Contract machine shops need to check milled parts, castings and fixtures beside the machines that make them. A firm that leases inspection equipment to such shops for five years at a time needs a computer-driven bridge coordinate measuring machine. Several operators use each machine over two shifts, so it will be knocked, overloaded and driven to its ends, and its upkeep falls to the lessor.

The measuring room is dusty and not closely air-conditioned. Shop air is available at 0.5 MPa or more, but carries water and oil. If any supply fails, nothing may drop onto the work. A stop button must be within the operator's reach.

The lessor already owns motorised probe heads: 62 mm square, 102 mm long, 0.65 kg, with a 14 mm shank and M8 probe thread. Its work-holding kits use M8 screws. Air arrives by a G1/4 fitting and mains by an IEC C13 lead.

| Need | Target or limit |
|---|---|
| Volume | 300 a year |
| Measuring travel, X × Y × Z | 700 × 700 × 600 mm |
| Work on the table | 800 kg; 800 mm wide, 500 mm high |
| Probe and extension on the head | 0.2 kg |
| Speed of each axis | 250 mm/s, reached within 0.3 s |
| Length error to ISO 10360-2, 16 to 26 °C | at most 5 + 6L/1000 µm (L in mm) |
| Width × depth × height, slides anywhere | 1,700 × 1,850 × 3,050 mm |
| Mass without work | 1,800 kg |
| Shop air that can be spared | 80 normal l/min |
| Mains | 230 V, 600 W |
| Cost to build, without head and computer | EUR 32,000 |

**Design reasoning**

**What has to move, and what has to stand still**

1. **Load cases.** The work puts 8 kN on the table. Reaching 250 mm/s in 0.3 s takes 0.83 m/s²; I design for 1 m/s². Hard use adds runs into the end stops and knocks on the head.

2. **The bridge moves, not the work.** Under a fixed bridge, the table would have to accelerate the work: 800 kg × 0.83 m/s² = 664 N, before the table's own mass. A moving bridge with its carriage and ram is estimated at 115 kg. The work then stands still on one slab.

3. **Granite 220 thick on three points.** The slab is 1,276 × 1,402 and weighs 1,085 kg; the whole machine comes to about 1,570 kg. At 300 thick it would gain some 390 kg and break the mass limit. Three jacks with rubber cushions carry it without twisting it. With the work right over it, the single right-hand jack bears about 14.5 kN. It stands on an 80 × 80 × 4 tube with 1,110 clear span: 14,500 × 1,110 / 4 gives 4.0 kN m, under 180 MPa even at the jack's hole. Two steadies, 1 mm clear of the slab, stop it tipping when heavy work is set on a corner.

4. **An opening for the work.** About 905 is free between the drive housing and the right leg. With the ram up, the stylus tip is about 605 above the table.

**Guiding a bridge that is pushed from one side**

5. **Air pads, not ball rails.** The bridge is driven near its left side, and the leg runs 1,000 from the line of drive. Only 10 N of drag at the leg would yaw the bridge with 10 N m, and the sign would flip with direction. Air pads have almost no drag and don't wear. Sixteen rigid pads guide; twelve sprung ones press against them. On Y, two sprung pads reach under a ledge in the granite and pull the slider down.

6. **Slider length.** The Y pads stand 440 apart in a slider 530 long. A slider 200 longer would resist yaw better, but the machine would be 1,860 deep.

7. **An aluminium bridge.** The beam is a 150 × 130 extrusion with 10 walls, weighing about 18 kg. The same beam in solid granite weighs 70 kg and needs a bonded insert for every screw; the cost aim speaks against it. With an estimated 40 kg of carriage and ram at mid-span, the aluminium beam sags by PL³/48EI = 392 × 1,060³ / (48 × 70,000 × 13.0 million) = 11 µm. This repeats, so the error map removes it.

8. **Heat is the price of aluminium.** 700 mm grows 16 µm per kelvin. The scales are bonded to rail, beam and ram, each of which has a thermometer that reads to 0.1 K. A socket takes another for the work.

**One motor, two kinds of drive**

9. All three slides use a 100 W servo of 0.32 N m behind a 4:1 belt. The amplifier limits it to 0.41 N m.

| Axis | Estimated need at 1 m/s² | Drive | Rated / peak |
|---|---|---|---|
| Y | 150 N | ball screw 16 × 20 | 342 / 438 N |
| X | 55 N | toothed belt, 100 mm per turn | 76 / 97 N |
| Z | 10 N, balanced | same as X | 76 / 97 N |

   The belt drive is cheaper but too weak for Y. At 250 mm/s the Y motor turns at 3,000 rpm. The lessor's head gives 0.45 N m at each joint; 0.2 kg at the tip, 77 from the tilt axis, asks 0.15 N m.

10. **The Y nut can rise and fall.** A sagging screw must not lift the bridge or press it down. The nut's flange therefore floats 1.5 up and down between balls on hardened anvils, and two tongues in upright slots take the torque. Two preloaded angular-contact bearings hold the screw's front end; its rear end slides in its bearing as the screw grows.

**A ram that must not fall**

11. **An air cylinder inside the ram.** The ram weighs 72 N. A 25 bore less a 10 rod leaves 412 mm², so 0.17 MPa balances it. A counterweight would double the mass to be moved. A cylinder standing above the ram would add most of its 690 length to the tower and break the height limit.

12. **A brake for lost air.** The Z motor's spring-applied brake of 0.6 N m holds 0.6 × 4 / 0.0159 = 151 N at the belt, twice the ram's weight.

**Ends, stops, air and leads**

13. Two switches on each slide meet a steel flag: the first slows the slide 34 before the buffer, the second stops it 2 before. The stop button and the air-pressure switches set the Z brake and ramp the axes down; 0.3 s later a contactor cuts the drives.

14. Two filters and a regulator set to 0.4 MPa stand outside on the rear cover, where they can be drained and read. Each pad has a 0.25 orifice. Even with its pad lifted clear it passes 0.049 mm² × 0.16 l/s per mm² and bar × 5 bar = 2.4 l/min.

15. Supplies of 350 W and 50 W draw about 450 W from the mains. Leads and hoses run through a chain in the Y housing, up inside the column, along a second chain behind the beam and through a small one in the tower. Pleated bellows cover the Y rail and the beam's top. The beam's front and underside, the lowered ram, and the leg's track on the table, stay open and need wiping.

**Making, at 300 a year**

- Slider, saddle, column: A356, sand-cast with 1.5° draft, stress-relieved, then milled. Cut from a block, the slider's channel alone would turn two thirds of the metal into chips.
- Beam, ram, Z guide: sawn 6063 extrusions. The guide faces of beam and ram are ground, hard-anodised and lapped after drilling.
- Drive plates, belt clamps, nut bracket: 6061 plate, milled in two set-ups. The second bearing seat is set up from the 21 bore between the seats.
- Pads, studs, shafts, spacers: turned. Pads are lapped after anodising.
- Stand: S235 tube, sawn, drilled, welded and powder-coated.
- Covers: laser-cut, bent sheet, 2 steel or 1.5 aluminium.
- Tower front: thermoformed ABS with 2.5° draft. An injection mould for a cover 1.2 m high wouldn't pay at this volume.
- Controller boards: one for motion and three like amplifiers.
- Bought: granite, motors, screw, belts, pulleys, bearings, scales, read heads, bellows, chains, air units, supplies and joystick.

**Assembly and service**

1. Weld the stand; fit feet, jacks and controller.
2. Bond rail and inserts to the granite, and lower it onto the cushions.
3. Lower slider and column over the two lift pads; fit the flank and hold-down pads and the Y screw.
4. Fit the bulkheads, set up the leg, and bolt on the beam.
5. Set saddle and back plate on the beam and fit the X belt; then fit Z guide with ram, floor plate, cylinder, tower and Z belt.
6. Fit the panel behind the beam, whose floor is the second chain's tray; then fit chains, leads and hoses, and set gaps and preloads.
7. Fit the other covers, with the air units, and the head; set the balance pressure and map the errors.

Pad studs are set and locked from outside the slides; a covered window in the leg admits two spanners. The controller's left lid draws off sideways once the cabinet's side is removed.

**Check against the brief**

- Travel: 701 × 701 × 601 between the stopping switches, but not surely met. Flags set to within 0.5 use up the 1 to spare, so the switches' own scatter must be known, or the flags moved outward. The last 34 before each buffer is run slowly.
- Work size: met; 905 wide, 605 high, for 800 × 500. 800 kg: met by the stand's stress, 180 of 235 MPa. But over the right-hand jack it bends the tube by up to 7,850 × 1,110³ / (48 × 210,000 × 1.11 million) = 0.96, and the cushion gives too, so the steadies' 1 mm gap must grow. The slab's bending, and its settling toward the steadies, are to be tested.
- Head load: met; 0.15 of 0.45 N m. An extension may carry the 0.2 kg up to 220 from the tilt axis.
- Speed: met by drive sizing; 0.25 s to full speed, on estimated masses.
- Length error: not shown. With the beam's top 0.1 K warmer than its underside, a tip 860 below the scale errs by up to 0.0000023 × 700 × 860 / 130 = 0.011 over the X travel; 0.0092 is allowed. The beam needs a thermometer at its top and one at its underside, matched to 0.02 K, as the present 0.1 K is too coarse; the rest is to be tested after mapping.
- Size: met; about 1,500 × 1,660 × 2,735, of 1,700 × 1,850 × 3,050.
- Mass: met on the 1,570 kg estimate, of 1,800.
- Air: met for the pads, with 28 × 2.4 = 67 l/min at most. That leaves 13 for leakage at the cylinder and its regulator, to be tested.
- Mains: met; about 450 of 600 W.
- Air or power lost: met; the brake holds 151 N against the ram's 72 N.
- Stop button: met; it is on the joystick's box, which stands loose at the table's front.
- Fittings: met; 14 bore for the head, M8 inserts, G1/4 port, C14 inlet.
- Five years of two shifts: not shown; wear of screw, belts, chains and bellows is still to be calculated.
- Cost: not costed; the parts must be priced against the EUR 32,000 before release. The aluminium bridge, shared motor and belt drives, and thermoformed cover serve it.

Weak spots that stay open:

- With the ram down, a knock of about 35 N at the head brings a ram pad to its limit: 35 × (355 + 796) / 355 = 113 N on a pad set to 130 N that can lift about 245 N. Knocks will come, so the lower pads must grow and their springs press harder.
- The Y screw lies well below the bridge's centre of mass, so hard stops pitch the bridge. The 438 N limit and the hold-down pads should keep every pad loaded; this is to be tested. A full-speed run into a buffer exceeds that limit: 115 × 0.25² / 438 gives 16 mm to stop in, and the buffer is 15 long. The pads' loads have to be worked out for it.
- The Y nut has only 0.04 of play sideways, so a bent screw would push on the flank pads. Its order must limit the bend.
- X and Y have no mechanical brake and rely on their amplifiers. Their run-on in a power cut needs a sum before release.

design.py (build123d, millimetres) builds the pieces and their assembly, and ends with product, the parts list, where each made piece names the folder of its shop programs. Its other words: bodies: what moves as one, the first standing still; joins: how the copies of a body hold; joints: a tree, each at 0 in the pose drawn; stops: copies that meet at the end of a range; couples: gears, screws, belts and cables; cables: drawn only; order: each copy with the way it comes from, and how far; show: about six seconds of the product at work; slings: cloth or cord fast to two bodies; carries: the load of its use; yearly: how many are made in a year; spec: the ratings, loads, sizes and flows of such a product; drives: what moves each axis; tools: tool points with their payload; unit: two parts of one bought reducer or screw. Part 1 of 6:

FILE: design.py
"""Moving-bridge coordinate measuring machine on air bearings, 700 x 700 x 600 of travel."""

import copy
import math
from collections import defaultdict
from functools import cache

from build123d import *


# ======================================================================================================================
# Sizes
# ======================================================================================================================

X_RANGE, Y_RANGE, Z_RANGE = (-5, 700), (-700, 5), (-580, 25)
A_RANGE, B_RANGE = (0, 105), (-180, 180)
SPEED = 250

# Granite
TABLE_X, TABLE_Y, TABLE_Z = (172, 1448), (18, 1420), (480, 700)
TABLE = TABLE_Z[1]
LEDGE_X, LEDGE_Z = 242, 670  # the left edge is undercut and lapped beneath for the hold-down pads
RAIL_X, RAIL_Y, RAIL_W, RAIL_H = 255, (90, 1455), 110, 62
INSERT_D, INSERT_L, INSERT_GROOVE = 16, 24, (-12, -16)
GRID_X, GRID_Y = (570, 900, 1230), (380, 630, 880)  # M8 work-holding pattern, all within the probe's reach
RACK_AT, REAR_CLAMP_AT = (GRID_X[0], 720), (GRID_X[0], 1060)
RISERS = [(492, 310), (492, 500)]
BALL_D, BALL_Z, BALL_BASE = 25, 225, (100, 32)

# Stand
TUBE, TUBE_WALL, SILL, SILL_WALL = 80, 4, 40, 3
LEGS_X, LEGS_Y, LEGS_Z = (410, 1180), (125, 1315), (56, 388)
SEAT_T = 12
SILLS_X, SILLS_Y, SHELF_Z = (60, 350), (-58, 1545), 100
OUTRIGGER_Z = (90, 290)
CUP_D, CUP_H, CUP_SOCKET, CUSHION_T = 80, 18, 6, 10

# Fixed covers
STEEL, HEAVY, LIGHT, SEAM = 2, 4, 1.5, 0.5  # steel covers, steel brackets that take an M4 thread, aluminium covers, gap between two covers
HOUSING_X, HOUSING_Y, HOUSING_Z = (0, 455), (-100, 1550), (470, 835)
SLOT_X, SLOT_Y, CORNER_R = (130, 410), (10, 1520), 20
CABINET_X, CABINET_FRONT, CABINET_Z = (20, 467), -90, (15, 460)
WINDOW_X, WINDOW_Z, PANE_LAP = (92, 367), (185, 345), 20
POWER_SWITCH, POWER_LAMP = (250, 740), (221, 740)
BULKHEAD_Y, MAINS_WAY = -63, ((205, 275), (600, 700))
SKIRT_X, SKIRT_Y, SKIRT_Z, SKIRT_LIP = (465, 1470), (0, 1440), (25, 678), 15
RECESS_X, RECESS_TOP, RECESS_DEPTH, RECESS_SPLAY = (542, 1254), 380, 75, 48
MESH_D, MESH_PITCH = 6, 18
GLIDE = (1292, 22)
TRAY_Z = 622
BELLOWS_LEDGE, BELLOWS_GUIDE = 24, 4  # the rails under the Y bellows: width, and reach beyond the cloth

# Air bearings, heights from the guide face
FILM = 0.04
GROOVE_RING = 0.72  # of the pad's diameter
GROOVE_DEPTH = {80: 0.1, 60: 0.08, 32: 0.06}  # they hold under a tenth of the film's air, so every pad is damped and none hammers
PAD_T, PAD_PORT, BALL_H, PIVOT_D = 16, 8, 18, 8
STUD_Z, STUD_KEY, STUD_KEY_L = (1, 30), 8, 5  # from the centre of the pivot
PLUNGER_HEAD, PLUNGER_STEM, PLUNGER_GROOVE, RING_BORE, SPRINGS_L = 5.5, 16.5, (3, 4.4), 6.5, 7
GAP, WALL = 20, 16  # guide to slide, and the slide's wall
DECK = GAP + WALL
ORIFICE_D, ORIFICE_L, ORIFICE_BORE, ORIFICE_FEED, ORIFICE_SUNK = 4, 4, 0.25, 3.5, 0.05  # 1 to 2 normal litres a minute each, 40 in all
SCALE_W, SCALE_T, READER = 14, 2, (40, 14, 17)
STOP_W, STOP_H, STOP_FOOT, STOP_T, STOP_LINE, STOP_BOLTS, BUFFER_L = 50, 40, 36, 8, 28, 23, 15
SWITCH_PITCH, SWITCH_L, SWITCH_GAP, LIMIT_LEAD, FLAG = 32, 45, 1, 2, (50, 10)
DRAFT = math.tan(math.radians(1.5))

# Slider and column, from the middle of the rail's top
SLIDER_Y, SLIDER_SKIRT, LIFT_X, Y_SCALE_X = (-295, 235), -56, -13, 47
Y_PADS_Y = (-250, 190)  # even about the bridge's weight
Y_READER_Y, Y_LIMITS = 190, (33.5, -200)  # both stand clear of the column's foot
HOLD_X, HANGER_W, HANGER_TOP, HANGER_NOTCH = -48, 88, -8, 44
HANGER_GRIP = 9  # under the bolts' heads, which are sunk to let the Y chain pass
SLIDER_W = RAIL_W + 2 * DECK
COLUMN_FOOT, COLUMN_HEAD = ((-85, 135), (-145, 145)), ((-35, 135), (-68, 140))
COLUMN_WALL, COLUMN_FLANGE, COLUMN_PARTING = 8, 18, 50
COLUMN_OPENING, COLUMN_OUTLET = ((-35, 85), (-105, 105)), ((10, 90), (84, 124))
COLUMN_INLET, COLUMN_INLET_D = (-70, 125), 50
COLUMN_BOSSES = [(-80, 220), (80, 220), (-20, 680), (90, 680)]
SCREW_X, SCREW_Z, SCREW_D, SCREW_LEAD, SCREW_Y = 147, -2, 16, 20, (40, 1330)
TAIL_FLOAT, TAIL_D = 2, 9.99  # the screw's rear end, 10 g6, slides in its bearing
NUT_D, NUT_THREAD, NUT_FLANGE, NUT_BALL, NUT_BALLS_X = 32, 26, (68, 36, 10), 6, 25
NUT_BRACKET_T, NUT_CAP, ANVIL_D, ANVIL_T = 36, (84, 62, 24), 10, 2
NUT_FLOAT, NUT_TONGUE, TONGUE_PLAY, PRELOAD = 1.5, (12, 58), 0.04, 0.02
GUARD_OUT, GUARD_TOP = 35, 39.5
CHAIN_W, CHAIN_H, CHAIN_R, CHAIN_OFF = 46, 26, 65, 44

# Column cover and leg
SHROUD_Z, SHROUD_FOOT, SHROUD_HEAD = (80, 796), ((-131, 161), (-300, 295)), ((-55, 161), (-80, 170))
SHROUD_LAP, SHROUD_NOTCH = 22, (-14, 8)
LEG_X, LEG_W, LEG_D, LEG_WALL, LEG_CLEAR = 1405, 80, 120, 5, 4
LEG_PORT, LEG_PORT_R, LEG_PORT_Z, LEG_COVER = (76, 36), 6, 53, (106, 39)  # for two spanners at the pad's stud and its nut

# Beam and its covers, from the beam's upper front edge
BEAM_FRONT, BEAM_TOP = 1070, 1690
BEAM_X, BEAM_D, BEAM_H, BEAM_WALL, BEAM_CAP = (223, 1452), 150, 130, 10, 18
HOOD_X, HOOD_Y, HOOD_TOP, HOOD_BAND = (145, 1497), (40, 280), 160, 116
HOOD_SEAMS, HOOD_SKIRT, HOOD_FLOOR, HOOD_TRAY = (328, 1468), -128, -168, (203, 256)
LEFT_CHAMFER_X, RIGHT_KNEE = 185, -116
BELLOWS_D, PLEATS = 22, 28
X_BELLOWS_Y, X_BELLOWS_Z, HOOD_RETURN = 43, (3, 130), 18
X_STOP_Y, X_SCALE_Y, X_DRIVE, X_IDLER = 95, 47, (268, 66), 1430
BEAM_DOWELS_X = (240, 370)

# Carriage, from the beam's upper front edge in line with the ram
CARRIAGE_X = 532
SADDLE_W, SADDLE_SKIRT, YOKE_W = 340, -90, 170
X_PADS_X, X_PADS_Z, TOP_PADS_Y, UNDER_PADS_X, UNDER_PADS_Y = 130, -55, (32, 118), (-66, 0, 66), 100
X_LIMITS, Z_LIMITS = (-40, -12), (-25, 166)
RAM_W, RAM_WALL, RAM_L, RAM_END, RAM_PORTS = 70, 5, 1066, -190, 27
GUIDE_WALL, GUIDE_TOP, GUIDE_BOLTS_X, Z_PADS_Z, Z_PAIR = 12, 265, 80, (-115, 240), 18
GUIDE_W = RAM_W + 2 * (GAP + GUIDE_WALL)
GUIDE_FOOT = -BEAM_H - GAP
RAM_Y = -DECK - GUIDE_W / 2
Z_SCALE_Y, Z_READER_Z = 25, 60
POST_W, POST_D, POST_TOP, Z_DRIVE_Z, Z_IDLER_Z, CAP_T = 20, 60, 1000, 215, 975, 12
Z_CHAIN_X, Z_CHAIN_W, Z_CHAIN_H, Z_CHAIN_R = -78, 16, 12, 28
TOWER_W, TOWER_Z, TOWER_NOSE, TOWER_CHEEK, TOWER_BACK = 190, (-170, 1045), -210, -186, 152
TOWER_T, TOWER_R, TOWER_CHIN, TOWER_DRAFT = 3, 14, 20, 2.5
WING_X, WING_Y, WING_TOP = (96, 200), (-100, -62), (166, 148)

# Belt drives, from the face of the drive plate
TIGHT, SNUG = 0.02, 0.01  # N7 bores for dowels, M7 for bearings
DOWEL_SLOT = 9  # of each pair of dowels, the second enters a slot that points at the first
PLATE_L, PLATE_W, PLATE_T, PLATE_BOLTS = 176, 90, 24, 35
SHAFT_U, CENTRES, MOTOR_SEAT = 25, 70, 8
SHOULDER_BORE = 21  # between the two bearing seats, which are both bored true to it
MOTOR_U = SHAFT_U - CENTRES
MOTOR_W, MOTOR_L, BRAKE_L, MOTOR_PILOT, MOTOR_HOLES = 40, 92, 24, 30, 16
MOTOR_TORQUE, MOTOR_PEAK = 0.32, 0.41  # N m at 2.6 A, and at the 3.3 A where the amplifier limits: 440 N on Y, too little to tip the bridge
PINION, WHEEL, SPROCKET = (18, 3, 16.4), (72, 3, 68), (20, 5, 30.7)  # teeth, HTD pitch, outside diameter
WHEEL_Z, SPROCKET_Z, HUB_L, NUT_END = (2, 20), (20, 46), 7, 12
BELT_W, BELT_T, BELT_LINE = 15, 1.8, 36.5
IDLER_PLATE_W, IDLER_PLATE_T, IDLER_BOLTS = 40, 12, 11
X_IDLER_FOOT = (-100, -80), (-IDLER_BOLTS, 69)
CLAMP_TEETH, CLAMP_W, CLAMP_T, CLAMP_SCREWS, ANCHOR_T = 14, 36, 8, (44, 27), 12
CLAMP_L, CLAMP_SQUEEZE, TOOTH_W, TOOTH_H = CLAMP_TEETH * SPROCKET[1], 0.3, 3, 2.2  # HTD 5M

# Head and probe, from the end of the ram
ADAPTER_H, ADAPTER_STEP, KNOB_Z = 68, 42, -57
HEAD_D, HEAD_SHANK, HEAD_BODY_L, A_AXIS, WRIST_R = 62, 14, 52, 73, 29
PROBE_D, PROBE_SEAT, PROBE_L, MODULE_L, STYLUS_L = 13.2, 19, 18, 20, 20
LINER_D, LINER_BORE, LINER_L, LINER_VENT, ROD_D = 28, 25, 690, 5, 10

# Controller, from the front left corner of its floor
CASE_W, CASE_L, CASE_H, CASE_EAR = 320, 640, 200, 30
MOTION_POSTS = [(18, 50), (-22, -50)]  # beside the plugs in the middle of its long edges
MOTION_BOARD, AMPLIFIER_BOARD, BOARD_T, BOARD_INSET, STANDOFF = (200, 110), (76, 100), 1.6, 5, 8
CASE_PORT, CASE_PORT_D, FAN_AT = (110, 120), 50, (230, 110)
MAINS_PORT, SMALL_PORT_D = (256, 40), 20  # the mains leads have a way of their own

# Datums of the links
FLOOR = Pos()
SLIDER = Pos(RAIL_X, 1150, TABLE + RAIL_H)
BEAM = Pos(0, BEAM_FRONT, BEAM_TOP)
LEG = Pos(LEG_X, BEAM_FRONT + LEG_D / 2, TABLE)
CARRIAGE = BEAM * Pos(CARRIAGE_X, 0, 0)
RAM = CARRIAGE * Pos(0, RAM_Y, RAM_END)
HEAD = RAM * Pos(0, 0, -ADAPTER_H)
WRIST = HEAD * Pos(0, 0, -A_AXIS)
CASE = Pos(45, 20, SHELF_Z)
COLUMN_TOP = BEAM_TOP - BEAM_H - TABLE - RAIL_H
LEG_TOP = BEAM_TOP - BEAM_H - TABLE

# ======================================================================================================================
# Features
# ======================================================================================================================

RIGHT, LEFT, BACK, FRONT, UP, DOWN = (1, 0, 0), (-1, 0, 0), (0, 1, 0), (0, -1, 0), (0, 0, 1), (0, 0, -1)
CUT, KEEP = Mode.SUBTRACT, Mode.INTERSECT
BOTH = (-1, 1)
PITCH = {2: 0.4, 3: 0.5, 4: 0.7, 5: 0.8, 6: 1, 8: 1.25, 10: 1.5, 20: 2.5}
CLEARANCE = {3: 3.4, 4: 4.5, 5: 5.5, 6: 6.6, 8: 9, 10: 11}
DRILL_POINT = 0.5 / math.tan(math.radians(59))
HANGING = (Align.CENTER, Align.CENTER, Align.MAX)


def about(width, middle=0):
    return middle - width / 2, middle + width / 2


def mid(span):
    return (span[0] + span[1]) / 2


def inset(span, by):
    return span[0] + by, span[1] - by


def corners(us, vs, *radius):
    return [(us[0], vs[0], *radius), (us[1], vs[0], *radius), (us[1], vs[1], *radius), (us[0], vs[1], *radius)]


def across(axis, at):
    """The sketch plane square to an axis; its coordinates are the other two, in the order x, y, z."""
    return {"x": Plane.YZ.offset(at), "y": Plane.XZ.offset(-at), "z": Plane.XY.offset(at)}[axis]


def outline(plane, points):
    """A sketch of a polygon; a third number rounds that corner."""
    with BuildSketch(plane) as sketch:
        with BuildLine():
            Polyline(*[p[:2] for p in points], close=True)
        make_face()
        for radius in {p[2] for p in points if len(p) > 2}:
            spots = [Vector(p[:2]) for p in points if p[2:] == (radius,)]
            fillet([v for v in sketch.vertices() if any((Vector(v) - s).length < 1e-6 for s in spots)], radius)
    return sketch.sketch


def pull(sketch, axis, span, mode=Mode.ADD):
    extrude(sketch, span[1] - span[0], dir={"x": RIGHT, "y": BACK, "z": UP}[axis], mode=mode)


def prism(axis, span, points, mode=Mode.ADD):
    pull(outline(across(axis, span[0]), points), axis, span, mode)


def block(xs, ys, zs, mode=Mode.ADD):
    with Locations((mid(xs), mid(ys), mid(zs))):
        Box(abs(xs[1] - xs[0]), abs(ys[1] - ys[0]), abs(zs[1] - zs[0]), mode=mode)


def rods(axis, span, d, centres=((0, 0),), mode=Mode.ADD):
    with Locations(*[across(axis, mid(span)).location * Pos(*centre) for centre in centres]):
        Cylinder(d / 2, abs(span[1] - span[0]), mode=mode)


def slots(axis, span, length, width, centres, turn=0):
    with BuildSketch(across(axis, span[0])) as sketch:
        with Locations(*centres):
            SlotOverall(length, width, rotation=turn)
    pull(sketch.sketch, axis, span, CUT)


def hexagon(zs, flats, mode=Mode.ADD):
    with BuildSketch(across("z", zs[0])) as sketch:
        RegularPolygon(flats / 2, 6, major_radius=False)
    pull(sketch.sketch, "z", zs, mode)


def turned(profile, mode=Mode.ADD):
    """A profile of (diameter, z) points, revolved about z."""
    revolve(outline(Plane.XZ, [(d / 2, *rest) for d, *rest in profile]), Axis.Z, mode=mode)


def drill(places, d, depth, point=False):
    """Holes that enter at each place and run against its z."""
    bit = Face(Wire.make_polygon([(0, 0, 0), (d / 2, 0, 0), (d / 2, 0, -depth), (0, 0, -depth - point * d * DRILL_POINT)]))
    with Locations(*places):
        add(Solid.revolve(bit, 360, Axis.Z), mode=CUT)


def thread(places, d, depth):
    """Blind tapped holes, drilled three pitches deeper."""
    drill(places, d, depth)
    drill(places, round(d - PITCH[d] + 0.01, 1), depth + math.ceil(3 * PITCH[d]), point=True)


def clear(screws, frame=FLOOR, counterbore=0):
    """Clearance holes for a set of screws, in the piece that stands at frame."""
    drill(screws.seen_from(frame, -1), CLEARANCE[screws.d], screws.grip + 1)
    if counterbore:
        drill(screws.seen_from(frame, -counterbore), CLEARANCE[screws.d] + screws.d - 1, counterbore)


def tap(screws, frame=FLOOR, through=0):
    """Tapped holes for a set of screws: blind, or through a wall of that thickness."""
    if through:
        drill(screws.seen_from(frame, screws.grip - 1), screws.d, through + 2)
    else:
        thread(screws.seen_from(frame, screws.grip - 1), screws.d, math.ceil(screws.length - screws.grip + 2 * PITCH[screws.d]) + 1)


def panel(axis, at, points):
    """A flat face of a sheet metal piece, square to an axis."""
    return [(*across(axis, at).from_local_coords(p[:2]), *p[2:]) for p in points]


def strip(axis, span, profile):
    """The faces of a profile that is folded along an axis."""
    ends = [panel(axis, at, profile) for at in span]
    return [[ends[0][k], ends[1][k], ends[1][k + 1], ends[0][k + 1]] for k in range(len(profile) - 1)]


def sheet_metal(t, into, faces, radii=None):
    """Sheet of thickness t from its faces; the metal lies on the side 'into' of the first. Each face is bent from the
    first earlier one that shares an edge with it (inside radius t, or radii[its number]); other shared edges stay open."""
    rings = [[Vector(p[:3]) for p in face] for face in faces]
    normals = [sum((a.cross(b) for a, b in zip(ring, ring[1:] + ring[:1])), Vector()).normalized() for ring in rings]
    edges = [[(a, b, n.cross(b - a).normalized()) for a, b in zip(ring, ring[1:] + ring[:1])] for ring, n in zip(rings, normals)]
    metal = [normals[0] * math.copysign(1, normals[0].dot(Vector(into)))]
    setbacks, bends, relief = [[] for _ in faces], [], 2 * t + 1
    for j in range(1, len(faces)):
        for i, (a, b, inward), (c, d, onward) in ((i, e, f) for i in range(j) for e in edges[i] for f in edges[j]):
            along = (b - a).normalized()
            low, high = sorted(((c - a).dot(along), (d - a).dot(along)))
            low, high = max(low, 0), min(high, (b - a).length)
            if high - low < 1 or max((p - a).cross(along).length for p in (c, d)) > 1e-4:
                continue
            start, end, angle = a + along * low, a + along * high, (-inward).get_angle(onward)
            half = math.tan(math.radians(angle / 2))
            if len(metal) > j:
                setbacks[j].append((start, end, onward, t * max(1, half) + SEAM))
                continue
            axis = (-inward).cross(onward).normalized()
            metal.append(metal[i].rotate(Axis((0, 0, 0), axis), angle))
            radius = (radii or {}).get(j, t)
            radius = radius + t if metal[i].dot(onward) > 0 else -radius
            setbacks[i].append((start, end, inward, abs(radius) * half))
            setbacks[j].append((start, end, onward, abs(radius) * half))
            bends.append((i, j, setbacks[i][-1], setbacks[j][-1], axis, angle, radius))
    solids = []
    for face, ring, way, cuts in zip(faces, rings, metal, setbacks):
        plane = Plane(ring[0], z_dir=way)
        flat = outline(plane, [(*tuple(plane.to_local_coords(v))[:2], *p[3:]) for v, p in zip(ring, face)]).face()
        for start, end, inward, depth in cuts:
            past = (end - start).normalized() * relief
            a, b = start - past, end + past
            flat = flat.cut(Face(Wire.make_polygon([a - inward, b - inward, b + inward * depth, a + inward * depth])))
        solids.append(Solid.extrude(max(flat.faces(), key=lambda f: f.area), way * t))
    for i, j, first, second, axis, angle, radius in bends:
        start, along = first[0], (first[1] - first[0]).normalized()
        low, high = 0, (first[1] - start).length
        for k, own in ((i, first), (j, second)):
            root = start + own[2] * own[3]
            for a, b, inward, depth in [cut for cut in setbacks[k] if cut is not own] + [(*edge, 0) for edge in edges[k]]:
                if abs(slope := along.dot(inward)) > 1e-6:
                    s = (depth - (root - a).dot(inward)) / slope
                    if low - relief < s < high + relief and -relief < (root + along * s - a).dot((b - a).normalized()) < (b - a).length + relief:
                        margin = SEAM * bool(depth)
                        low, high = (max(low, s + margin), high) if slope > 0 else (low, min(high, s - margin))
        a, b = (start + first[2] * first[3] + along * s for s in (low, high))
        section = Face(Wire.make_polygon([a, b, b + metal[i] * t, a + metal[i] * t]))
        solids.append(Solid.revolve(section, angle, Axis(a + metal[i] * radius, axis)))
    add(solids[0].fuse(*solids[1:], tol=1e-4))


# ======================================================================================================================
# Where the repeated pieces stand
# ======================================================================================================================

PLACES = defaultdict(list)


def facing(way, point, x_dir=None):
    return Plane(point, x_dir=x_dir, z_dir=way).location


def toward(way, points, frame=FLOOR):
    return [frame * facing(way, point) for point in points]


class Lot:
    """Copies of one piece that go in at one step; z of each place points the way that it comes from."""

    def __init__(self, piece, places):
        self.places = list(places)
        self.copies = [f"{piece}-{len(PLACES[piece]) + k + 1}" for k in range(len(self.places))]
        PLACES[piece] += self.places

    def __getitem__(self, k):
        one = copy.copy(self)
        one.places, one.copies = [self.places[k]], [self.copies[k]]
        return one

    def seen_from(self, frame, sunk=0):
        return [frame.inverse() * place * Pos(0, 0, -sunk) for place in self.places]

    def then(self, piece, lift=0, flip=False):
        """Another piece on the axis of each copy."""
        return Lot(piece, [place * Pos(0, 0, lift) * Rot(180 * flip, 0, 0) for place in self.places])


class Screws(Lot):
    """Screws of one size that clamp a thickness, the grip."""

    def __init__(self, kind, d, length, grip, way, points, frame=FLOOR):
        super().__init__(f"{kind} M{d}x{length}", toward(way, points, frame))
        self.d, self.length, self.grip = d, length, grip


CAP, BUTTON, SET, STUD = "Cap screw", "Button screw", "Set screw", "Clinch stud"


def cover_screws(way, points, frame=FLOOR, grip=STEEL):
    return Screws(BUTTON, 4, 10, grip, way, points, frame)


# Stand and supports
LEG_SPOTS = [(x, y) for x in LEGS_X for y in LEGS_Y]
JACK_SPOTS = [(LEGS_X[0], y) for y in LEGS_Y] + [(LEGS_X[1], mid(LEGS_Y))]
CUP_Z = TABLE_Z[0] - CUSHION_T - CUP_H
HEX_HEAD = 12.5
SOLES = Lot("Seat plate", [Pos(x, y, LEGS_Z[0] - SEAT_T) for x, y in LEG_SPOTS])
SEATS = Lot("Seat plate", [Pos(x, y, LEGS_Z[1]) for x, y in LEG_SPOTS + JACK_SPOTS[2:]])
STAND_LEGS = Lot("Stand leg", [Pos(x, y, 0) for x, y in LEG_SPOTS])
STAND_RAILS = Lot("Stand rail", [Pos(x, mid(LEGS_Y), LEGS_Z[1] - TUBE / 2) for x in LEGS_X])
STAND_BRACES = Lot("Stand brace", [Pos(mid(LEGS_X), y, LEGS_Z[1] - TUBE / 2) for y in LEGS_Y])
SILLS = Lot("Sill", [Pos(x, 0, SHELF_Z - SILL / 2) for x in SILLS_X])
SILL_TIES = Lot("Sill tie", [Pos(mid(SILLS_X), y, SHELF_Z - SILL / 2) for y in LEGS_Y])
FEET = Lot("Levelling foot", [Pos(x, y, 0) for x, y in LEG_SPOTS])
FOOT_NUTS = FEET.then("Thin nut M20", LEGS_Z[0] - SEAT_T - 10)
JACKS = Lot("Jack screw", [Pos(x, y, CUP_Z + CUP_SOCKET - HEX_HEAD) for x, y in JACK_SPOTS])
STEADIES = Lot("Jack screw", [Pos(LEGS_X[1], y, TABLE_Z[0] - 1 - HEX_HEAD) for y in LEGS_Y])  # 1 clear, against tipping
JACK_NUTS = SEATS.then("Thin nut M20", SEAT_T)
CUPS = Lot("Support cup", [Pos(x, y, CUP_Z) for x, y in JACK_SPOTS])
CUSHIONS = CUPS.then("Support cushion", CUP_H)

# Fixed covers
OUTRIGGER_X = (LEGS_X[1] + TUBE / 2, SKIRT_X[1] - STEEL)
OUTRIGGERS = Lot("Outrigger", [Pos(0, y, 0) for y in LEGS_Y])
OUTRIGGER_HOLES = inset(OUTRIGGER_Z, 30)
OUTRIGGER_BOLTS = Screws(CAP, 6, 12, HEAVY, RIGHT, [(OUTRIGGER_X[0] + HEAVY, y + 5, z) for y in LEGS_Y for z in OUTRIGGER_HOLES])
BULKHEAD_BOLTS = [Screws(CAP, 6, 12, HEAVY, UP, [(x, y, SHELF_Z + HEAVY) for x in SILLS_X]) for y in inset(SILLS_Y, 25)]
CASE_BOLTS = Screws(CAP, 6, 12, STEEL, UP, [(x, y, SHELF_Z + STEEL) for x in SILLS_X for y in (220, 600)])
RIVET_NUT_D, RIVET_NUT_L = 9, 13
LEG_NUTS, CASE_NUTS, *SILL_NUTS = (bolts.then("Rivet nut M6", -bolts.grip) for bolts in (OUTRIGGER_BOLTS, CASE_BOLTS, *BULKHEAD_BOLTS))
TRAY_X = RAIL_X - SLIDER_W / 2 - CHAIN_OFF
TRAY_SCREWS = [cover_screws(way, [(x, y, TRAY_Z - 20) for x in about(26, TRAY_X)])
               for way, y in ((BACK, BULKHEAD_Y + HEAVY + STEEL), (FRONT, HOUSING_Y[1] - HEAVY - STEEL))]
FRAME_TOP = HOUSING_Z[1] - STEEL - 1
Y_BELLOWS_X, Y_BELLOWS_Z = inset(SLOT_X, -6), (FRAME_TOP - 5 - BELLOWS_D, FRAME_TOP - 5)
BULKHEAD_SPAN = (BULKHEAD_Y + HEAVY, HOUSING_Y[1] - HEAVY)
BELLOWS_RAILS = Lot("Bellows rail", [Pos(x, mid(BULKHEAD_SPAN), Y_BELLOWS_Z[0]) * Rot(0, 0, turn) for x, turn in zip(inset(Y_BELLOWS_X, -BELLOWS_GUIDE), (0, 180))])
RAIL_SCREWS = [cover_screws(way, [(x, y, Y_BELLOWS_Z[0] - drop) for x in inset(Y_BELLOWS_X, 12) for drop in (15, 27)], grip=HEAVY)
               for way, y in zip((FRONT, BACK), inset(BULKHEAD_SPAN, -HEAVY))]
RAIL_NUTS = [screws.then("Clinch nut M4", -HEAVY - STEEL, flip=True) for screws in RAIL_SCREWS]
CAP_SCREW_Y, COVER_SCREW_Y = -15, (35, 1515)
OUTER_SCREW_Z, INNER_SCREW_Z, CABINET_SCREW_Z = (520, 790), (735, 795), (150, 410)
NOSE_SCREWS = [cover_screws(way, [(x, CAP_SCREW_Y, z) for z in zs]) for way, x, zs in zip((LEFT, RIGHT), HOUSING_X, (OUTER_SCREW_Z, INNER_SCREW_Z))]
OUTER_SCREWS = cover_screws(LEFT, [(HOUSING_X[0], y, z) for y in COVER_SCREW_Y for z in OUTER_SCREW_Z])
INNER_SCREWS = cover_screws(RIGHT, [(HOUSING_X[1], y, z) for y in COVER_SCREW_Y for z in INNER_SCREW_Z])
DOOR_SCREWS = [cover_screws(way, [(x, CAP_SCREW_Y - 10, z) for z in CABINET_SCREW_Z]) for way, x in zip((LEFT, RIGHT), CABINET_X)]
FLANK_SCREWS = cover_screws(LEFT, [(CABINET_X[0], y, z) for y in COVER_SCREW_Y for z in CABINET_SCREW_Z])
SKIRT_SCREW_Y = inset(SKIRT_Y, 25)
SKIRT_SCREWS = [cover_screws(LEFT, [(SKIRT_X[0] - HEAVY, y, z) for z in CABINET_SCREW_Z], grip=HEAVY) for y in SKIRT_SCREW_Y]
CORNER_SCREWS = [cover_screws(RIGHT, [(SKIRT_X[1], y, z) for z in inset(SKIRT_Z, 70)]) for y in SKIRT_SCREW_Y]
SKIRT_NUTS = [[screws.then("Clinch nut M4", -screws.grip - STEEL, flip=True) for screws in pair] for pair in zip(SKIRT_SCREWS, CORNER_SCREWS)]
SIDE_SCREWS = cover_screws(RIGHT, [(SKIRT_X[1], y + 5, z) for y in LEGS_Y for z in OUTRIGGER_HOLES])
RECESS_STUDS = Lot("Clinch stud M4x10", toward(BACK, [(x, SKIRT_Y[0], z) for x in inset(RECESS_X, -18) for z in (70, 330)]))
RECESS_NUTS = RECESS_STUDS.then("Nut M4", STEEL + LIGHT)
PANE_STUDS = Lot("Clinch stud M4x10", toward(BACK, [(x, CABINET_FRONT, z) for x in inset(WINDOW_X, -10) for z in inset(WINDOW_Z, -10)]))
PANE_NUTS = PANE_STUDS.then("Nut M4", STEEL + 3)
CORD_AT = (SKIRT_X[0] - 5, 22, 470)  # where the joystick's cord is gripped
GRIP_SCREW = cover_screws(LEFT, [(SKIRT_X[0] - HEAVY, CORD_AT[1], CORD_AT[2] - 12)], grip=HEAVY)
GRIP_NUT = GRIP_SCREW.then("Clinch nut M4", -HEAVY - STEEL, flip=True)
GLIDE_NUT = Lot("Clinch nut M4", [Pos(*GLIDE, SKIRT_Z[0] + STEEL)])


class Pads:
    """Air pads on a guide: (point on the guide, its normal, the way of the air port, sprung or not) for each."""

    def __init__(self, d, frame, rows, springs=None, wall=WALL):
        self.wall = wall
        self.seats = [frame * facing(normal, point, port) for point, normal, port, _ in rows]
        self.pads = Lot(f"Air pad {d}", [seat * Pos(0, 0, FILM) for seat in self.seats])
        self.orifices = self.pads.then("Orifice", ORIFICE_SUNK)
        self.barbs = Lot("Hose barb", [pad * facing(RIGHT, (d / 2 - 1, 0, PAD_PORT)) for pad in self.pads.places])
        self.studs = [pad.then("Preload stud" if row[3] else "Pad stud", BALL_H) for pad, row in zip(self.pads, rows)]
        self.cartridges = [(stud.then("Pad plunger"), stud.then("Plunger ring", mid(PLUNGER_GROOVE)), stud.then(f"{springs} disc springs", PLUNGER_HEAD)) if row[3] else None
                           for stud, row in zip(self.studs, rows)]
        self.nuts = Lot("Thin nut M12x1", [seat * Pos(0, 0, GAP + wall) for seat in self.seats])

    def holes(self, frame, *which):
        """The M12 x 1 holes for the studs."""
        drill([frame.inverse() * self.seats[k] * Pos(0, 0, GAP + self.wall) for k in which or range(len(self.seats))], 12, self.wall + 1)


# 28 air pads. Sixteen rigid ones guide the slides; twelve sprung ones press against them.
# At 0.4 MPa the pads of 80, 60 and 32 lift up to 1550, 870 and 245 N. They bear 930 N (Y lift), 500 N (Y hold-down, leg, under the beam),
# 475 N (X top), 355 N (flanks) and 130 N (ram). No pad unloads when the Y drive starts or stops the bridge at its current limit,
# nor an X pad under 95 N at the head with the ram down; the ram's own pads bear 35 N there.
LIFT_PADS = Pads(80, SLIDER, [((LIFT_X, y, 0), UP, (0, -s, 0), False) for s, y in zip(BOTH, Y_PADS_Y)])
FLANK_PADS = Pads(60, SLIDER, [((k * RAIL_W / 2, y, -RAIL_H / 2), (k, 0, 0), (0, -s, 0), k < 0) for k in BOTH for s, y in zip(BOTH, Y_PADS_Y)], "Heavy")
HOLD_Z = LEDGE_Z - TABLE - RAIL_H
HOLD_PADS = Pads(60, SLIDER, [((HOLD_X, y, HOLD_Z), DOWN, (0, -s, 0), True) for s, y in zip(BOTH, Y_PADS_Y)], "Double")
PAD_HANGERS = Lot("Pad hanger", [SLIDER * Pos(0, y, 0) for y in Y_PADS_Y])
PAD_HANGER_BOLTS = Screws(CAP, 6, 20, HANGER_GRIP, LEFT, [(-SLIDER_W / 2 - HANGER_GRIP, y, z) for middle in Y_PADS_Y for y in about(66, middle) for z in (-46, -18)], SLIDER)
LEG_PAD = Pads(60, LEG, [((0, 0, 0), UP, BACK, False)])
TOP_PADS = Pads(60, CARRIAGE, [((s * X_PADS_X, y, 0), UP, (-s, 0, 0), False) for y in TOP_PADS_Y for s in BOTH])
FACE_PADS = Pads(60, CARRIAGE, [((s * X_PADS_X, 0, X_PADS_Z), FRONT, (-s, 0, 0), False) for s in BOTH])
REAR_PAD = Pads(60, CARRIAGE, [((0, BEAM_D, X_PADS_Z), BACK, UP, True)], "Heavy")
UNDER_PADS = Pads(60, CARRIAGE, [((x, UNDER_PADS_Y, -BEAM_H), DOWN, BACK, True) for x in UNDER_PADS_X], "Double")
RAM_FACES = [((-RAM_W / 2, 0), LEFT, False), ((RAM_W / 2, 0), RIGHT, True), ((0, RAM_W / 2), BACK, True)]
LOW_PADS = Pads(32, CARRIAGE, [((x, RAM_Y + y, Z_PADS_Z[0]), way, UP, sprung) for (x, y), way, sprung in RAM_FACES + [((0, -RAM_W / 2), FRONT, False)]], "Light", GUIDE_WALL)
HIGH_PADS = Pads(32, CARRIAGE, [((x, RAM_Y + y, Z_PADS_Z[1]), way, DOWN, sprung)
                                for (x, y), way, sprung in RAM_FACES + [((s * Z_PAIR, -RAM_W / 2), FRONT, False) for s in BOTH]], "Light", GUIDE_WALL)


class Stop:
    """An end stop: an angle with a buffer. z points at the slide."""

    def __init__(self, frame, way, buffer_tip, up):
        self.frame = frame = frame * facing(way, buffer_tip, Vector(up).cross(Vector(way))) * Pos(0, -STOP_LINE, -BUFFER_L)
        self.angle = Lot("Stop angle", [frame])
        self.bolts = Screws(CAP, 8, 20, STOP_T, BACK, [(x, STOP_T, -STOP_BOLTS) for x in about(28)], frame)
        self.buffer = Lot("Buffer", [frame * Pos(0, STOP_LINE, 0)])


class Limits:
    """Two switches in a slide's wall look down on a steel flag at each end of the guide. The first to reach it, 34 before the buffer,
    slows the axis to 30 mm/s (31 at 1 m/s2); the second, 2 before it, stops it. From there it seeks the scale's reference mark, its zero."""

    def __init__(self, frame, point, normal, along, travel, wall):
        seat, self.wall = frame * facing(normal, point, along), wall
        self.nuts = Lot("Thin nut M8x1", [seat * Pos(x, 0, GAP + wall) for x in about(SWITCH_PITCH)])
        self.switches = self.nuts.then("Proximity switch", STEEL + SWITCH_GAP - GAP - wall)
        self.flags = Lot("Limit flag", [seat * Pos(end + s * ((FLAG[0] - SWITCH_PITCH) / 2 - LIMIT_LEAD), 0, 0) for s, end in zip(BOTH, travel)])

    def holes(self, frame):
        """The M8 x 1 holes for the switches."""
        drill(self.nuts.seen_from(frame), 8, self.wall + 1)


Y_ENDS, X_END = inset(SLIDER_Y, -HEAVY), SADDLE_W / 2 + HEAVY
POST_Y = (-DECK, POST_D - DECK)
POST_INSIDE = GUIDE_BOLTS_X - POST_W / 2
Y_STOPS = [Stop(SLIDER, (0, -s, 0), (0, end + face, STOP_LINE), UP) for s, end, face in zip(BOTH, Y_RANGE, Y_ENDS)]
X_STOPS = [Stop(CARRIAGE, (-s, 0, 0), (end + s * X_END, X_STOP_Y, STOP_LINE), UP) for s, end in zip(BOTH, X_RANGE)]
Z_STOPS = [Stop(CARRIAGE, (0, 0, -s), (STOP_LINE - POST_INSIDE, mid(POST_Y), RAM_END + RAM_L + end + CAP_T * (s > 0)), RIGHT) for s, end in zip(BOTH, Z_RANGE)]
Y_SWITCHES = Limits(SLIDER, (*Y_LIMITS, 0), UP, BACK, Y_RANGE, WALL)
X_SWITCHES = Limits(CARRIAGE, (X_LIMITS[0], BEAM_D, X_LIMITS[1]), BACK, RIGHT, X_RANGE, WALL)
Z_SWITCHES = Limits(CARRIAGE, (Z_LIMITS[0], RAM_Y + RAM_W / 2, Z_LIMITS[1]), BACK, DOWN, Z_RANGE, GUIDE_WALL)


def reader(frame, point, normal, along, wall):
    """A read head over its scale, and the two screws that hold it to the slide's wall."""
    seat = frame * facing(normal, point, along)
    return Lot("Read head", [seat * Pos(0, 0, GAP)]), Screws(CAP, 3, 20, wall, UP, [(x, 0, GAP + wall) for x in about(24)], seat)


Y_READER, Y_READER_SCREWS = reader(SLIDER, (Y_SCALE_X, Y_READER_Y, 0), UP, FRONT, WALL)
X_READER, X_READER_SCREWS = reader(CARRIAGE, (0, X_SCALE_Y, -BEAM_H), DOWN, RIGHT, WALL)
Z_READER, Z_READER_SCREWS = reader(CARRIAGE, (RAM_W / 2, RAM_Y + Z_SCALE_Y, Z_READER_Z), RIGHT, UP, GUIDE_WALL)
LONG_SCALES = Lot("Long scale", [SLIDER * facing(UP, (Y_SCALE_X, Y_READER_Y + mid(Y_RANGE), 0), BACK), CARRIAGE * facing(DOWN, (mid(X_RANGE), X_SCALE_Y, -BEAM_H), RIGHT)])
Z_SCALE = CARRIAGE * facing(RIGHT, (RAM_W / 2, RAM_Y + Z_SCALE_Y, Z_READER_Z - mid(Z_RANGE)), UP)

# Each scale grows with what it is bonded to, so rail, beam and ram have a thermometer, and the controller corrects every reading to 20 C.
THERMOMETERS = Lot("Temperature sensor", [facing(FRONT, (RAIL_X, RAIL_Y[0], TABLE + RAIL_H / 2), LEFT), BEAM * facing(BACK, (330, BEAM_D, -25), RIGHT),
                                          RAM * facing(FRONT, (0, -RAM_W / 2, RAM_L - 10), LEFT)])


class Bearings:
    """Ball bearings, each as its two rings."""

    def __init__(self, size, places):
        self.outer, self.inner = Lot(f"Bearing {size} outer", places), Lot(f"Bearing {size} inner", places)


class Reduction:
    """A servo motor, the 4:1 belt and the two bearings of the driven shaft. z points away from the plate."""

    def __init__(self, frame, motor, shaft_end, bearing=6000, sleeve="Bearing sleeve"):
        self.frame, self.shaft = frame, frame * Pos(SHAFT_U, 0, 0)
        seat = frame * Pos(MOTOR_U, 0, 0)
        self.motor, self.rotor = Lot(motor, [seat * Pos(0, 0, -MOTOR_SEAT)]), Lot(motor + " shaft", [seat * Pos(0, 0, -MOTOR_SEAT)])
        self.motor_screws = Screws(BUTTON, 4, 16, MOTOR_SEAT, UP, [(x, y, 0) for x, y in corners(*[about(2 * MOTOR_HOLES)] * 2)], seat)
        self.bearings = Bearings(bearing, [self.shaft * Pos(0, 0, z) for z in (-PLATE_T, -8)])
        self.sleeve, self.collar = Lot(sleeve, [self.shaft * Pos(0, 0, 8 - PLATE_T)]), Lot("Shaft collar", [self.shaft])
        self.pinion, self.wheel, self.belt = Lot("Motor pulley", [seat]), Lot("Reduction pulley", [self.shaft]), Lot("Reduction belt", [frame])
        self.pinion_screw = Screws(SET, 3, 4, 0, BACK, [(0, 7.5, WHEEL_Z[1] - HUB_L / 2)], seat)
        self.wheel_screw = Screws(SET, 4, 6, 0, BACK, [(0, 10.5, WHEEL_Z[1] - HUB_L / 2)], self.shaft)
        self.washer = Lot("Washer M8", [self.shaft * Pos(0, 0, shaft_end)])
        self.nut = self.washer.then("Lock nut M8x1", 1.6)


class BeltDrive(Reduction):
    """The drive of X or Z: a reduction, a sprocket, and an idler that stands along y of the frame."""

    def __init__(self, frame, motor, span, ends, far_plate, far_holes):
        super().__init__(frame, motor, SPROCKET_Z[1])
        far, self.span = frame * Pos(0, span, 0), abs(span)
        self.plate, self.spindle, self.sprocket = Lot("Drive plate", [frame]), Lot("Drive shaft", [self.shaft]), Lot("Sprocket", [self.shaft])
        self.sprocket_screw = Screws(SET, 4, 6, 0, BACK, [(0, 10.5, SPROCKET_Z[0] + HUB_L / 2)], self.shaft)
        self.bolts = Screws(CAP, 6, 35, PLATE_T, DOWN, [(s * GUIDE_BOLTS_X, y, -PLATE_T) for s in ends for y in about(2 * PLATE_BOLTS)], frame)
        self.far_plate, self.axle = Lot(far_plate, [far]), Lot("Idler axle", [far * Pos(SHAFT_U, 0, 0)])
        self.far_bolts = Screws(CAP, 6, 25, IDLER_PLATE_T, DOWN, [(x, y, -IDLER_PLATE_T) for x, y in corners(*far_holes)], far)
        side = -math.copysign(1, span)
        self.jack = Screws(SET, 4, 20, 0, (0, side, 0), [(SHAFT_U, side * (20 + 4), -IDLER_PLATE_T / 2)], far)  # pushes the axle until each run pulls 80 N
        self.axle_washer = self.axle.then("Washer M8", -IDLER_PLATE_T, flip=True)
        self.axle_nut = self.axle_washer.then("Lock nut M8x1", 1.6)
        self.idler = self.axle.then("Idler", BELT_LINE)
        self.idler_bearings = Bearings(608, [self.idler.places[0] * Pos(0, 0, z) for z in (-8, 1)])
        self.idler_ring, self.idler_nut = self.idler.then("Idler ring", -1), self.idler.then("Thin nut M6", 8)
        self.loop = self.shaft * Pos(0, span / 2, BELT_LINE)


SCREW_BLOCK = facing(FRONT, (RAIL_X + SCREW_X - SHAFT_U, SCREW_Y[0], TABLE + RAIL_H + SCREW_Z), RIGHT)
Y_DRIVE = Reduction(SCREW_BLOCK, "Servo motor", WHEEL_Z[1], 7000, "Preload sleeve")  # angular-contact bearings, back to back
X_BELT = BeltDrive(BEAM * facing(FRONT, (X_DRIVE[0], BEAM_D, X_DRIVE[1]), UP), "Servo motor", X_DRIVE[0] - X_IDLER, [-1], "X idler plate", X_IDLER_FOOT)
Z_BELT = BeltDrive(CARRIAGE * facing(FRONT, (0, POST_Y[1], Z_DRIVE_Z), RIGHT), "Brake motor", Z_IDLER_Z - Z_DRIVE_Z, BOTH,
                   "Idler plate", (about(2 * GUIDE_BOLTS_X), about(2 * IDLER_BOLTS)))
STRAND = SHAFT_U - SPROCKET[2] / 2 - BELT_T  # the back of the belt's clamped run
X_CLAMP = CARRIAGE * Pos(0, BEAM_D - BELT_LINE, X_DRIVE[1] + STRAND)
Z_CLAMP = CARRIAGE * facing(RIGHT, (STRAND, POST_Y[1] - BELT_LINE, RAM_END + RAM_L + CAP_T / 2), DOWN)
BELT_CLAMPS, BELT_ANCHORS = Lot("Belt clamp", [X_CLAMP, Z_CLAMP]), Lot("Belt anchor", [X_CLAMP, Z_CLAMP])
X_CLAMP_SCREWS, Z_CLAMP_SCREWS = (Screws(CAP, 4, 16, CLAMP_T, UP, [(x, y, CLAMP_T) for x, y in corners(*map(about, CLAMP_SCREWS))], frame) for frame in (X_CLAMP, Z_CLAMP))
X_ANCHOR_SCREWS, Z_ANCHOR_SCREWS = (Screws(CAP, 4, 16, 7, UP, [(0, y, 7 - ANCHOR_T) for y in about(24)], frame) for frame in (X_CLAMP, Z_CLAMP))
BELT_POST_BOLTS = Screws(CAP, 5, 20, 8, UP, [(x, BEAM_D - BELT_LINE, DECK + 8) for x in about(40)], CARRIAGE)

# Ball screw of Y. Its nut floats on two pairs of balls between hardened anvils
SCREW_HEIGHT, BLOCK_TOP, BLOCK_X = RAIL_H + SCREW_Z, 26, (MOTOR_U - 28, SHAFT_U + 43)
TAIL_BLOCK = Y_DRIVE.shaft * Pos(0, 0, SCREW_Y[0] - SCREW_Y[1])
NUT = SLIDER * facing(FRONT, (SCREW_X, 0, SCREW_Z), RIGHT)
BLOCK_BOLTS = Screws(CAP, 8, 100, SCREW_HEIGHT + BLOCK_TOP, BACK, [(x, BLOCK_TOP, -PLATE_T / 2) for x in about(64)], Y_DRIVE.shaft)
TAIL_BOLTS = Screws(CAP, 8, 100, SCREW_HEIGHT + BLOCK_TOP, BACK, [(x, BLOCK_TOP, -PLATE_T / 2) for x in about(52)], TAIL_BLOCK)
TAIL_BEARING = Bearings(6000, [TAIL_BLOCK * Pos(0, 0, -8)])
NUT_BALLS = [Lot("Ball 6", [NUT * Pos(s * NUT_BALLS_X, 0, z) for s in BOTH]) for z in (NUT_BALL / 2, NUT_BALL / 2 + NUT_FLANGE[2])]
ANVILS = [NUT_BALLS[0].then("Anvil", -NUT_BALL / 2 - ANVIL_T), NUT_BALLS[1].then("Anvil", NUT_BALL / 2)]
ANVIL_SCREWS = ANVILS[1].then("Set screw M6x12", ANVIL_T + 12)
ANVIL_NUTS = Lot("Thin nut M6", [NUT * Pos(s * NUT_BALLS_X, 0, NUT_CAP[2]) for s in BOTH])
GUARD_SCREWS = cover_screws(LEFT, [(BLOCK_X[0] - STEEL, y, -PLATE_T / 2) for y in (-48, -32)], SCREW_BLOCK)
NUT_CAP_SCREWS = Screws(CAP, 5, 35, NUT_CAP[2], UP, [(x, y, NUT_CAP[2]) for x, y in corners(about(60), about(50))], NUT)
NUT_BRACKET_BOLTS = Screws(CAP, 6, 110, SCREW_X + NUT_CAP[0] / 2 - SLIDER_W / 2, RIGHT, [(NUT_CAP[0] / 2, y, -26) for y in about(56)], NUT)

# Inserts in the granite
WORK_INSERTS = Lot("Table insert", [Pos(x, y, TABLE) for x, y in [(x, y) for x in GRID_X for y in GRID_Y] + RISERS + [RACK_AT, REAR_CLAMP_AT]])
DRIVE_INSERTS = Lot("Table insert", [place * Pos(0, 0, -bolts.grip) for bolts in (BLOCK_BOLTS, TAIL_BOLTS) for place in bolts.places])
RAIL_INSERTS = Lot("Table insert", [place * Pos(0, 0, -STOP_T) for stop in Y_STOPS for place in stop.bolts.places])

# Bridge
COLUMN_DOWELS_Y = about(244)
COLUMN_BOLTS = Screws(CAP, 10, 30, WALL, DOWN, [(x, y, GAP) for x, y in corners(about(110), COLUMN_DOWELS_Y)], SLIDER)
COLUMN_DOWELS = Lot("Dowel 8x20", [SLIDER * Pos(0, y, DECK - 10) for y in COLUMN_DOWELS_Y])
BEAM_DOWELS = Lot("Dowel 8x20", [BEAM * Pos(x, BEAM_D / 2, -BEAM_H - 10) for x in BEAM_DOWELS_X])
Y_FRAMES = Lot("Y end frame", [SLIDER * Pos(0, y, 0) for y in (Y_ENDS[0], SLIDER_Y[1])])
Y_FRAME_SCREWS = [Screws(BUTTON, 4, 12, HEAVY, (0, s, 0), [(x, y, STOP_LINE) for x in about(120)], SLIDER) for s, y in zip(BOTH, Y_ENDS)]
BEAM_BOLTS = Screws(CAP, 10, 25, BEAM_WALL, UP, [(x, y, BEAM_WALL - BEAM_H) for x, y in corners((255, 345), (35, 115))], BEAM)
LEG_BOLTS = Screws(CAP, 10, 25, BEAM_WALL, UP, [(0, y, LEG_TOP + BEAM_WALL) for y in about(60)], LEG)
LEG_COVER_SCREWS = cover_screws(RIGHT, [(LEG_W / 2 + LIGHT, y, LEG_PORT_Z) for y in inset(about(LEG_COVER[0]), 7)], LEG, LIGHT)
LEG_BLOCK_Z, LEG_HOSE_Y = (GAP, LEG_TOP - WALL), 48
LEG_BLOCKS = Lot("Leg block", [LEG * Pos(0, 0, z) for z in LEG_BLOCK_Z])
LEG_SCREWS = [Screws(BUTTON, 5, 16, LEG_WALL, (s, 0, 0), [(s * LEG_W / 2, y, z + WALL / 2) for y in about(70) for z in LEG_BLOCK_Z], LEG) for s in BOTH]
BEAM_CAPS = Lot("Beam end cap", [BEAM * facing((s, 0, 0), (x, BEAM_D / 2, -BEAM_H / 2), (0, s, 0)) for s, x in zip(BOTH, BEAM_X)])
BEAM_PORTS = BEAM_D - 22
BEAM_CAP_SCREWS = [Screws(CAP, 5, 20, 10, UP, [(x, 0, 10) for x in about(BEAM_PORTS)], place) for place in BEAM_CAPS.places]
STRAPS = Lot("Hood strap", [BEAM * Pos(x, 0, 0) for x in HOOD_SEAMS])
STRAP_BOLTS = Screws(CAP, 6, 12, HEAVY, BACK, [(x - 32, BEAM_D + HEAVY, z) for x in HOOD_SEAMS for z in (-112, -90)], BEAM)


def hood_screws(xs):
    """The screws on top of the beam's covers, and those at their back."""
    return (cover_screws(UP, [(x, y, HOOD_TOP) for x in xs for y in (100, 240)], BEAM, LIGHT),
            cover_screws(BACK, [(x, HOOD_Y[1], z) for x in xs for z in (-10, 120)], BEAM, LIGHT))


HOOD_SCREWS = [hood_screws(xs) for xs in ([HOOD_SEAMS[0] - 13], inset(HOOD_SEAMS, 13), [HOOD_SEAMS[1] + 13])]
SHROUD_LEAN = (SHROUD_HEAD[0][0] - SHROUD_FOOT[0][0]) / (SHROUD_Z[1] - SHROUD_Z[0])
SHROUD_SCREWS = [cover_screws((-1, 0, SHROUD_LEAN), [(SHROUD_FOOT[0][0] + SHROUD_LEAN * (z - SHROUD_Z[0]), y, z) for y, z in COLUMN_BOSSES], SLIDER, LIGHT),
                 cover_screws(RIGHT, [(SHROUD_FOOT[0][1], y, z) for y, z in COLUMN_BOSSES], SLIDER, LIGHT)]

# Cable chains: x runs from the moving end toward the bend, z is up, or to the front for the ram's chain
CHAIN_RISE = 2 * CHAIN_R
Y_CHAIN = SLIDER * facing(UP, (-SLIDER_W / 2 - CHAIN_OFF, 0, TRAY_Z + CHAIN_RISE - TABLE - RAIL_H), BACK)
X_CHAIN = CARRIAGE * Pos(50, BEAM_D + DECK + CHAIN_OFF, HOOD_FLOOR + LIGHT + CHAIN_RISE)
Y_CHAIN_ENDS, X_CHAIN_ENDS = (-340, 70), (340, 410)  # the fixed end and the middle of the bend
CHAIN_BRACKETS = Lot("Chain bracket", [Y_CHAIN, X_CHAIN])
CHAIN_BOLTS = [Screws(CAP, 5, 12, HEAVY, BACK, [(x, HEAVY - CHAIN_OFF, -25) for x in about(22)], frame) for frame in (Y_CHAIN, X_CHAIN)]
CHAIN_SCREWS = [[cover_screws(UP, [(x, y, z + LIGHT) for y in about(24)], frame, LIGHT) for x, z in ((0, 0), (ends[0], -CHAIN_RISE))]
                for frame, ends in ((Y_CHAIN, Y_CHAIN_ENDS), (X_CHAIN, X_CHAIN_ENDS))]
CHAIN_NUTS = [screws[1].then("Clinch nut M4", -LIGHT - wall, flip=True) for screws, wall in zip(CHAIN_SCREWS, (STEEL, LIGHT))]
Z_CHAIN, Z_CHAIN_ENDS = CARRIAGE * facing(FRONT, (Z_CHAIN_X, POST_Y[0] - 2 * Z_CHAIN_R, RAM_END + RAM_L + CAP_T / 2), UP), (-280, 35)
Z_CHAIN_SCREWS = [cover_screws(UP, [(x, 0, z + LIGHT)], Z_CHAIN, LIGHT) for x, z in ((0, 0), (Z_CHAIN_ENDS[0], -2 * Z_CHAIN_R))]

CLIP_AT, CLIP_D = CARRIAGE * Pos(-78, 142, DECK) * Rot(0, 0, 180), 19  # holds the carriage's leads down, well under the hood's lid
CLIP_SCREW = cover_screws(UP, [(CLIP_D, 0, LIGHT)], CLIP_AT, LIGHT)

# Carriage and tower
EAR_T, GUIDE_DOWELS_Z = GUIDE_WALL, -35
GUIDE_BOLTS, POST_BOLTS = (Screws(CAP, 6, 25, EAR_T, FRONT, [(s * GUIDE_BOLTS_X, -DECK - EAR_T, z) for s in BOTH for z in zs], CARRIAGE) for zs in ((-70, 0), (70, 215)))
GUIDE_DOWELS = Lot("Dowel 8x20", toward(FRONT, [(s * GUIDE_BOLTS_X, 10 - DECK, GUIDE_DOWELS_Z) for s in BOTH], CARRIAGE))
BACK_BOLTS = Screws(CAP, 6, 30, WALL, BACK, [(x, BEAM_D + DECK, STOP_LINE) for x in (-65, 0, 65)], CARRIAGE)
FLOOR_Z = GUIDE_FOOT - WALL
FLOOR_BOLTS = [Screws(CAP, 6, 20, 9, DOWN, [(x, y, GUIDE_FOOT - 9) for x, y in spots], CARRIAGE)
               for spots in (corners(about(120), about(120, RAM_Y)), [(x, BEAM_D + GAP + WALL / 2) for x in about(120)])]
X_FRAMES = Lot("X end frame", [CARRIAGE * Pos(x, 0, 0) for x in (-X_END, X_END - HEAVY)])
X_FRAME_SCREWS = [Screws(BUTTON, 4, 12, HEAVY, (s, 0, 0), [(s * X_END, y, STOP_LINE) for y in (20, 140)], CARRIAGE) for s in BOTH]
CROWN_BOLTS = Screws(CAP, 6, 30, WALL, UP, [(s * GUIDE_BOLTS_X, y, POST_TOP + WALL) for s in BOTH for y in (POST_Y[0] + 10, mid(POST_Y))], CARRIAGE)
WING_SCREWS = [cover_screws(DOWN, [(s * x, -29, SADDLE_SKIRT - LIGHT) for x in (112, 155)], CARRIAGE, LIGHT) for s in BOTH]
TOWER_LEAN = math.tan(math.radians(TOWER_DRAFT))


def tower_half(y):
    """Half the width of the tower's front cover, outside."""
    return TOWER_W / 2 + (y + DECK) * TOWER_LEAN


TOWER_SCREW_Y = -DECK - EAR_T / 2
TOWER_SCREWS, CROWN_SCREWS = ([cover_screws((s, -TOWER_LEAN, 0), [(s * tower_half(TOWER_SCREW_Y), TOWER_SCREW_Y, z) for z in zs], CARRIAGE, TOWER_T) for s in BOTH]
                              for zs in ((-130, 235), (POST_TOP + WALL / 2,)))
SPINE_HALF = POST_INSIDE + POST_W + LIGHT
SPINE_SCREWS = [cover_screws((s, 0, 0), [(s * SPINE_HALF, mid(POST_Y), z) for z in (340, 600, 840)], CARRIAGE, LIGHT) for s in BOTH]

# Ram
RAM_CORNERS = corners(*[about(2 * RAM_PORTS)] * 2)
RAM_CAP_SCREWS = Screws(CAP, 5, 25, CAP_T, UP, [(x, y, RAM_L + CAP_T) for x, y in RAM_CORNERS], RAM)
ADAPTER_SCREWS = Screws(CAP, 5, 35, 24, DOWN, [(x, y, -24) for x, y in RAM_CORNERS], RAM)
LEAD_WAY = (-22, 0)
HANGER = CARRIAGE * Pos(0, RAM_Y, POST_TOP)
DAMPERS = Lot("Damping ring", [HANGER * Pos(0, 0, z) for z in (-6, WALL)])
HANGER_BARB = Lot("Hose barb", [HANGER * facing(BACK, (0, 9, -14))])
HANGER_WASHER = Lot("Washer M10", [HANGER * Pos(0, 0, WALL + 6)])
HANGER_NUTS = Lot("Thin nut M10", [HANGER * Pos(0, 0, WALL + z) for z in (8, 13)])


def unit(piece, frame, size, screws, grip, inward=False):
    """A bought unit on a wall, with the screws that hold it: through its own lugs, or from behind the wall."""
    spots = [(x, y, -grip if inward else grip) for x, y in size]
    return Lot(piece, [frame]), Screws(*screws, grip, DOWN if inward else UP, spots, frame)


# Air and signal distribution
MANIFOLD_L, MANIFOLD_PORTS, LUG_T, SOCKET_TOP, GLAND_TOP = 130, 10, 4, 30, 36
MANIFOLD_LUGS, JUNCTION_LUGS = [(x, 0) for x in about(MANIFOLD_L + 12)], [(s * 30, s * 28) for s in BOTH]
JUNCTION_SOCKETS, JUNCTION_GLANDS = [(17 * k - 24, y) for y in about(22) for k in range(5)], [(-44, y) for y in about(22)]
MANIFOLD_AT = [SLIDER * facing(LEFT, (-SLIDER_W / 2, -145, 22), FRONT), *[CARRIAGE * Pos(s * 85, 84, DECK) for s in BOTH]]
MANIFOLDS = [unit("Air manifold", place, MANIFOLD_LUGS, (BUTTON, 4, 12), LUG_T) for place in MANIFOLD_AT]
OUTLETS = [facing(FRONT, (12 * (k - (MANIFOLD_PORTS - 1) / 2), -14, 9)) for k in range(MANIFOLD_PORTS)]
INLETS = [Pos(x, 0, 24) for x in about(MANIFOLD_L - 16)]
OUTLET_PLUGS = [Lot("Blanking plug 4", [place * OUTLETS[k] for k in spare]) for place, spare in zip(MANIFOLD_AT, ((0,), (), (9,)))]
INLET_PLUG = Lot("Blanking plug 6", [MANIFOLD_AT[2] * INLETS[1]])
JUNCTION_AT = [BEAM * facing(BACK, (395, BEAM_D, -65), UP), CARRIAGE * Pos(0, 30, DECK)]
JUNCTIONS = [unit("Junction box", place, JUNCTION_LUGS, (BUTTON, 4, 12), LUG_T) for place in JUNCTION_AT]
AIR_SET_HOLES, VALVE_HOLES = [(x, 0) for x in (60, 140)], [(x, 0) for x in about(24)]
# What the operator reads, sets, drains and locks stands outside, on the rear cover; only the solenoid valve is in the cabinet
AIR_PANEL, AIR_PORT = facing(BACK, (1400, SKIRT_Y[1], 400), LEFT), facing(FRONT, (1070, SKIRT_Y[1], 335))
VALVE_AT, REGULATOR_AT = facing(FRONT, (300, HOUSING_Y[1] - HEAVY, 330), RIGHT), AIR_PANEL * Pos(240, -130, 0)
AIR_UNITS = [unit("Air set", AIR_PANEL, AIR_SET_HOLES, (BUTTON, 4, 10), STEEL, True),
             unit("Solenoid valve", VALVE_AT, VALVE_HOLES, (BUTTON, 4, 10), HEAVY, True),
             unit("Balance regulator", REGULATOR_AT, VALVE_HOLES, (BUTTON, 4, 10), STEEL, True)]
SMALL_GROMMETS = Lot("Small grommet", [CASE * facing(FRONT, (MAINS_PORT[0], CASE_L, MAINS_PORT[1])), AIR_PORT])
PRESSURE_SWITCHES = Lot("Pressure switch", [lot.places[0] * Pos(0, 0, 44) for lot, _ in AIR_UNITS[1:]])
MAINS_INLET = facing(BACK, (390, HOUSING_Y[1], 200), RIGHT)
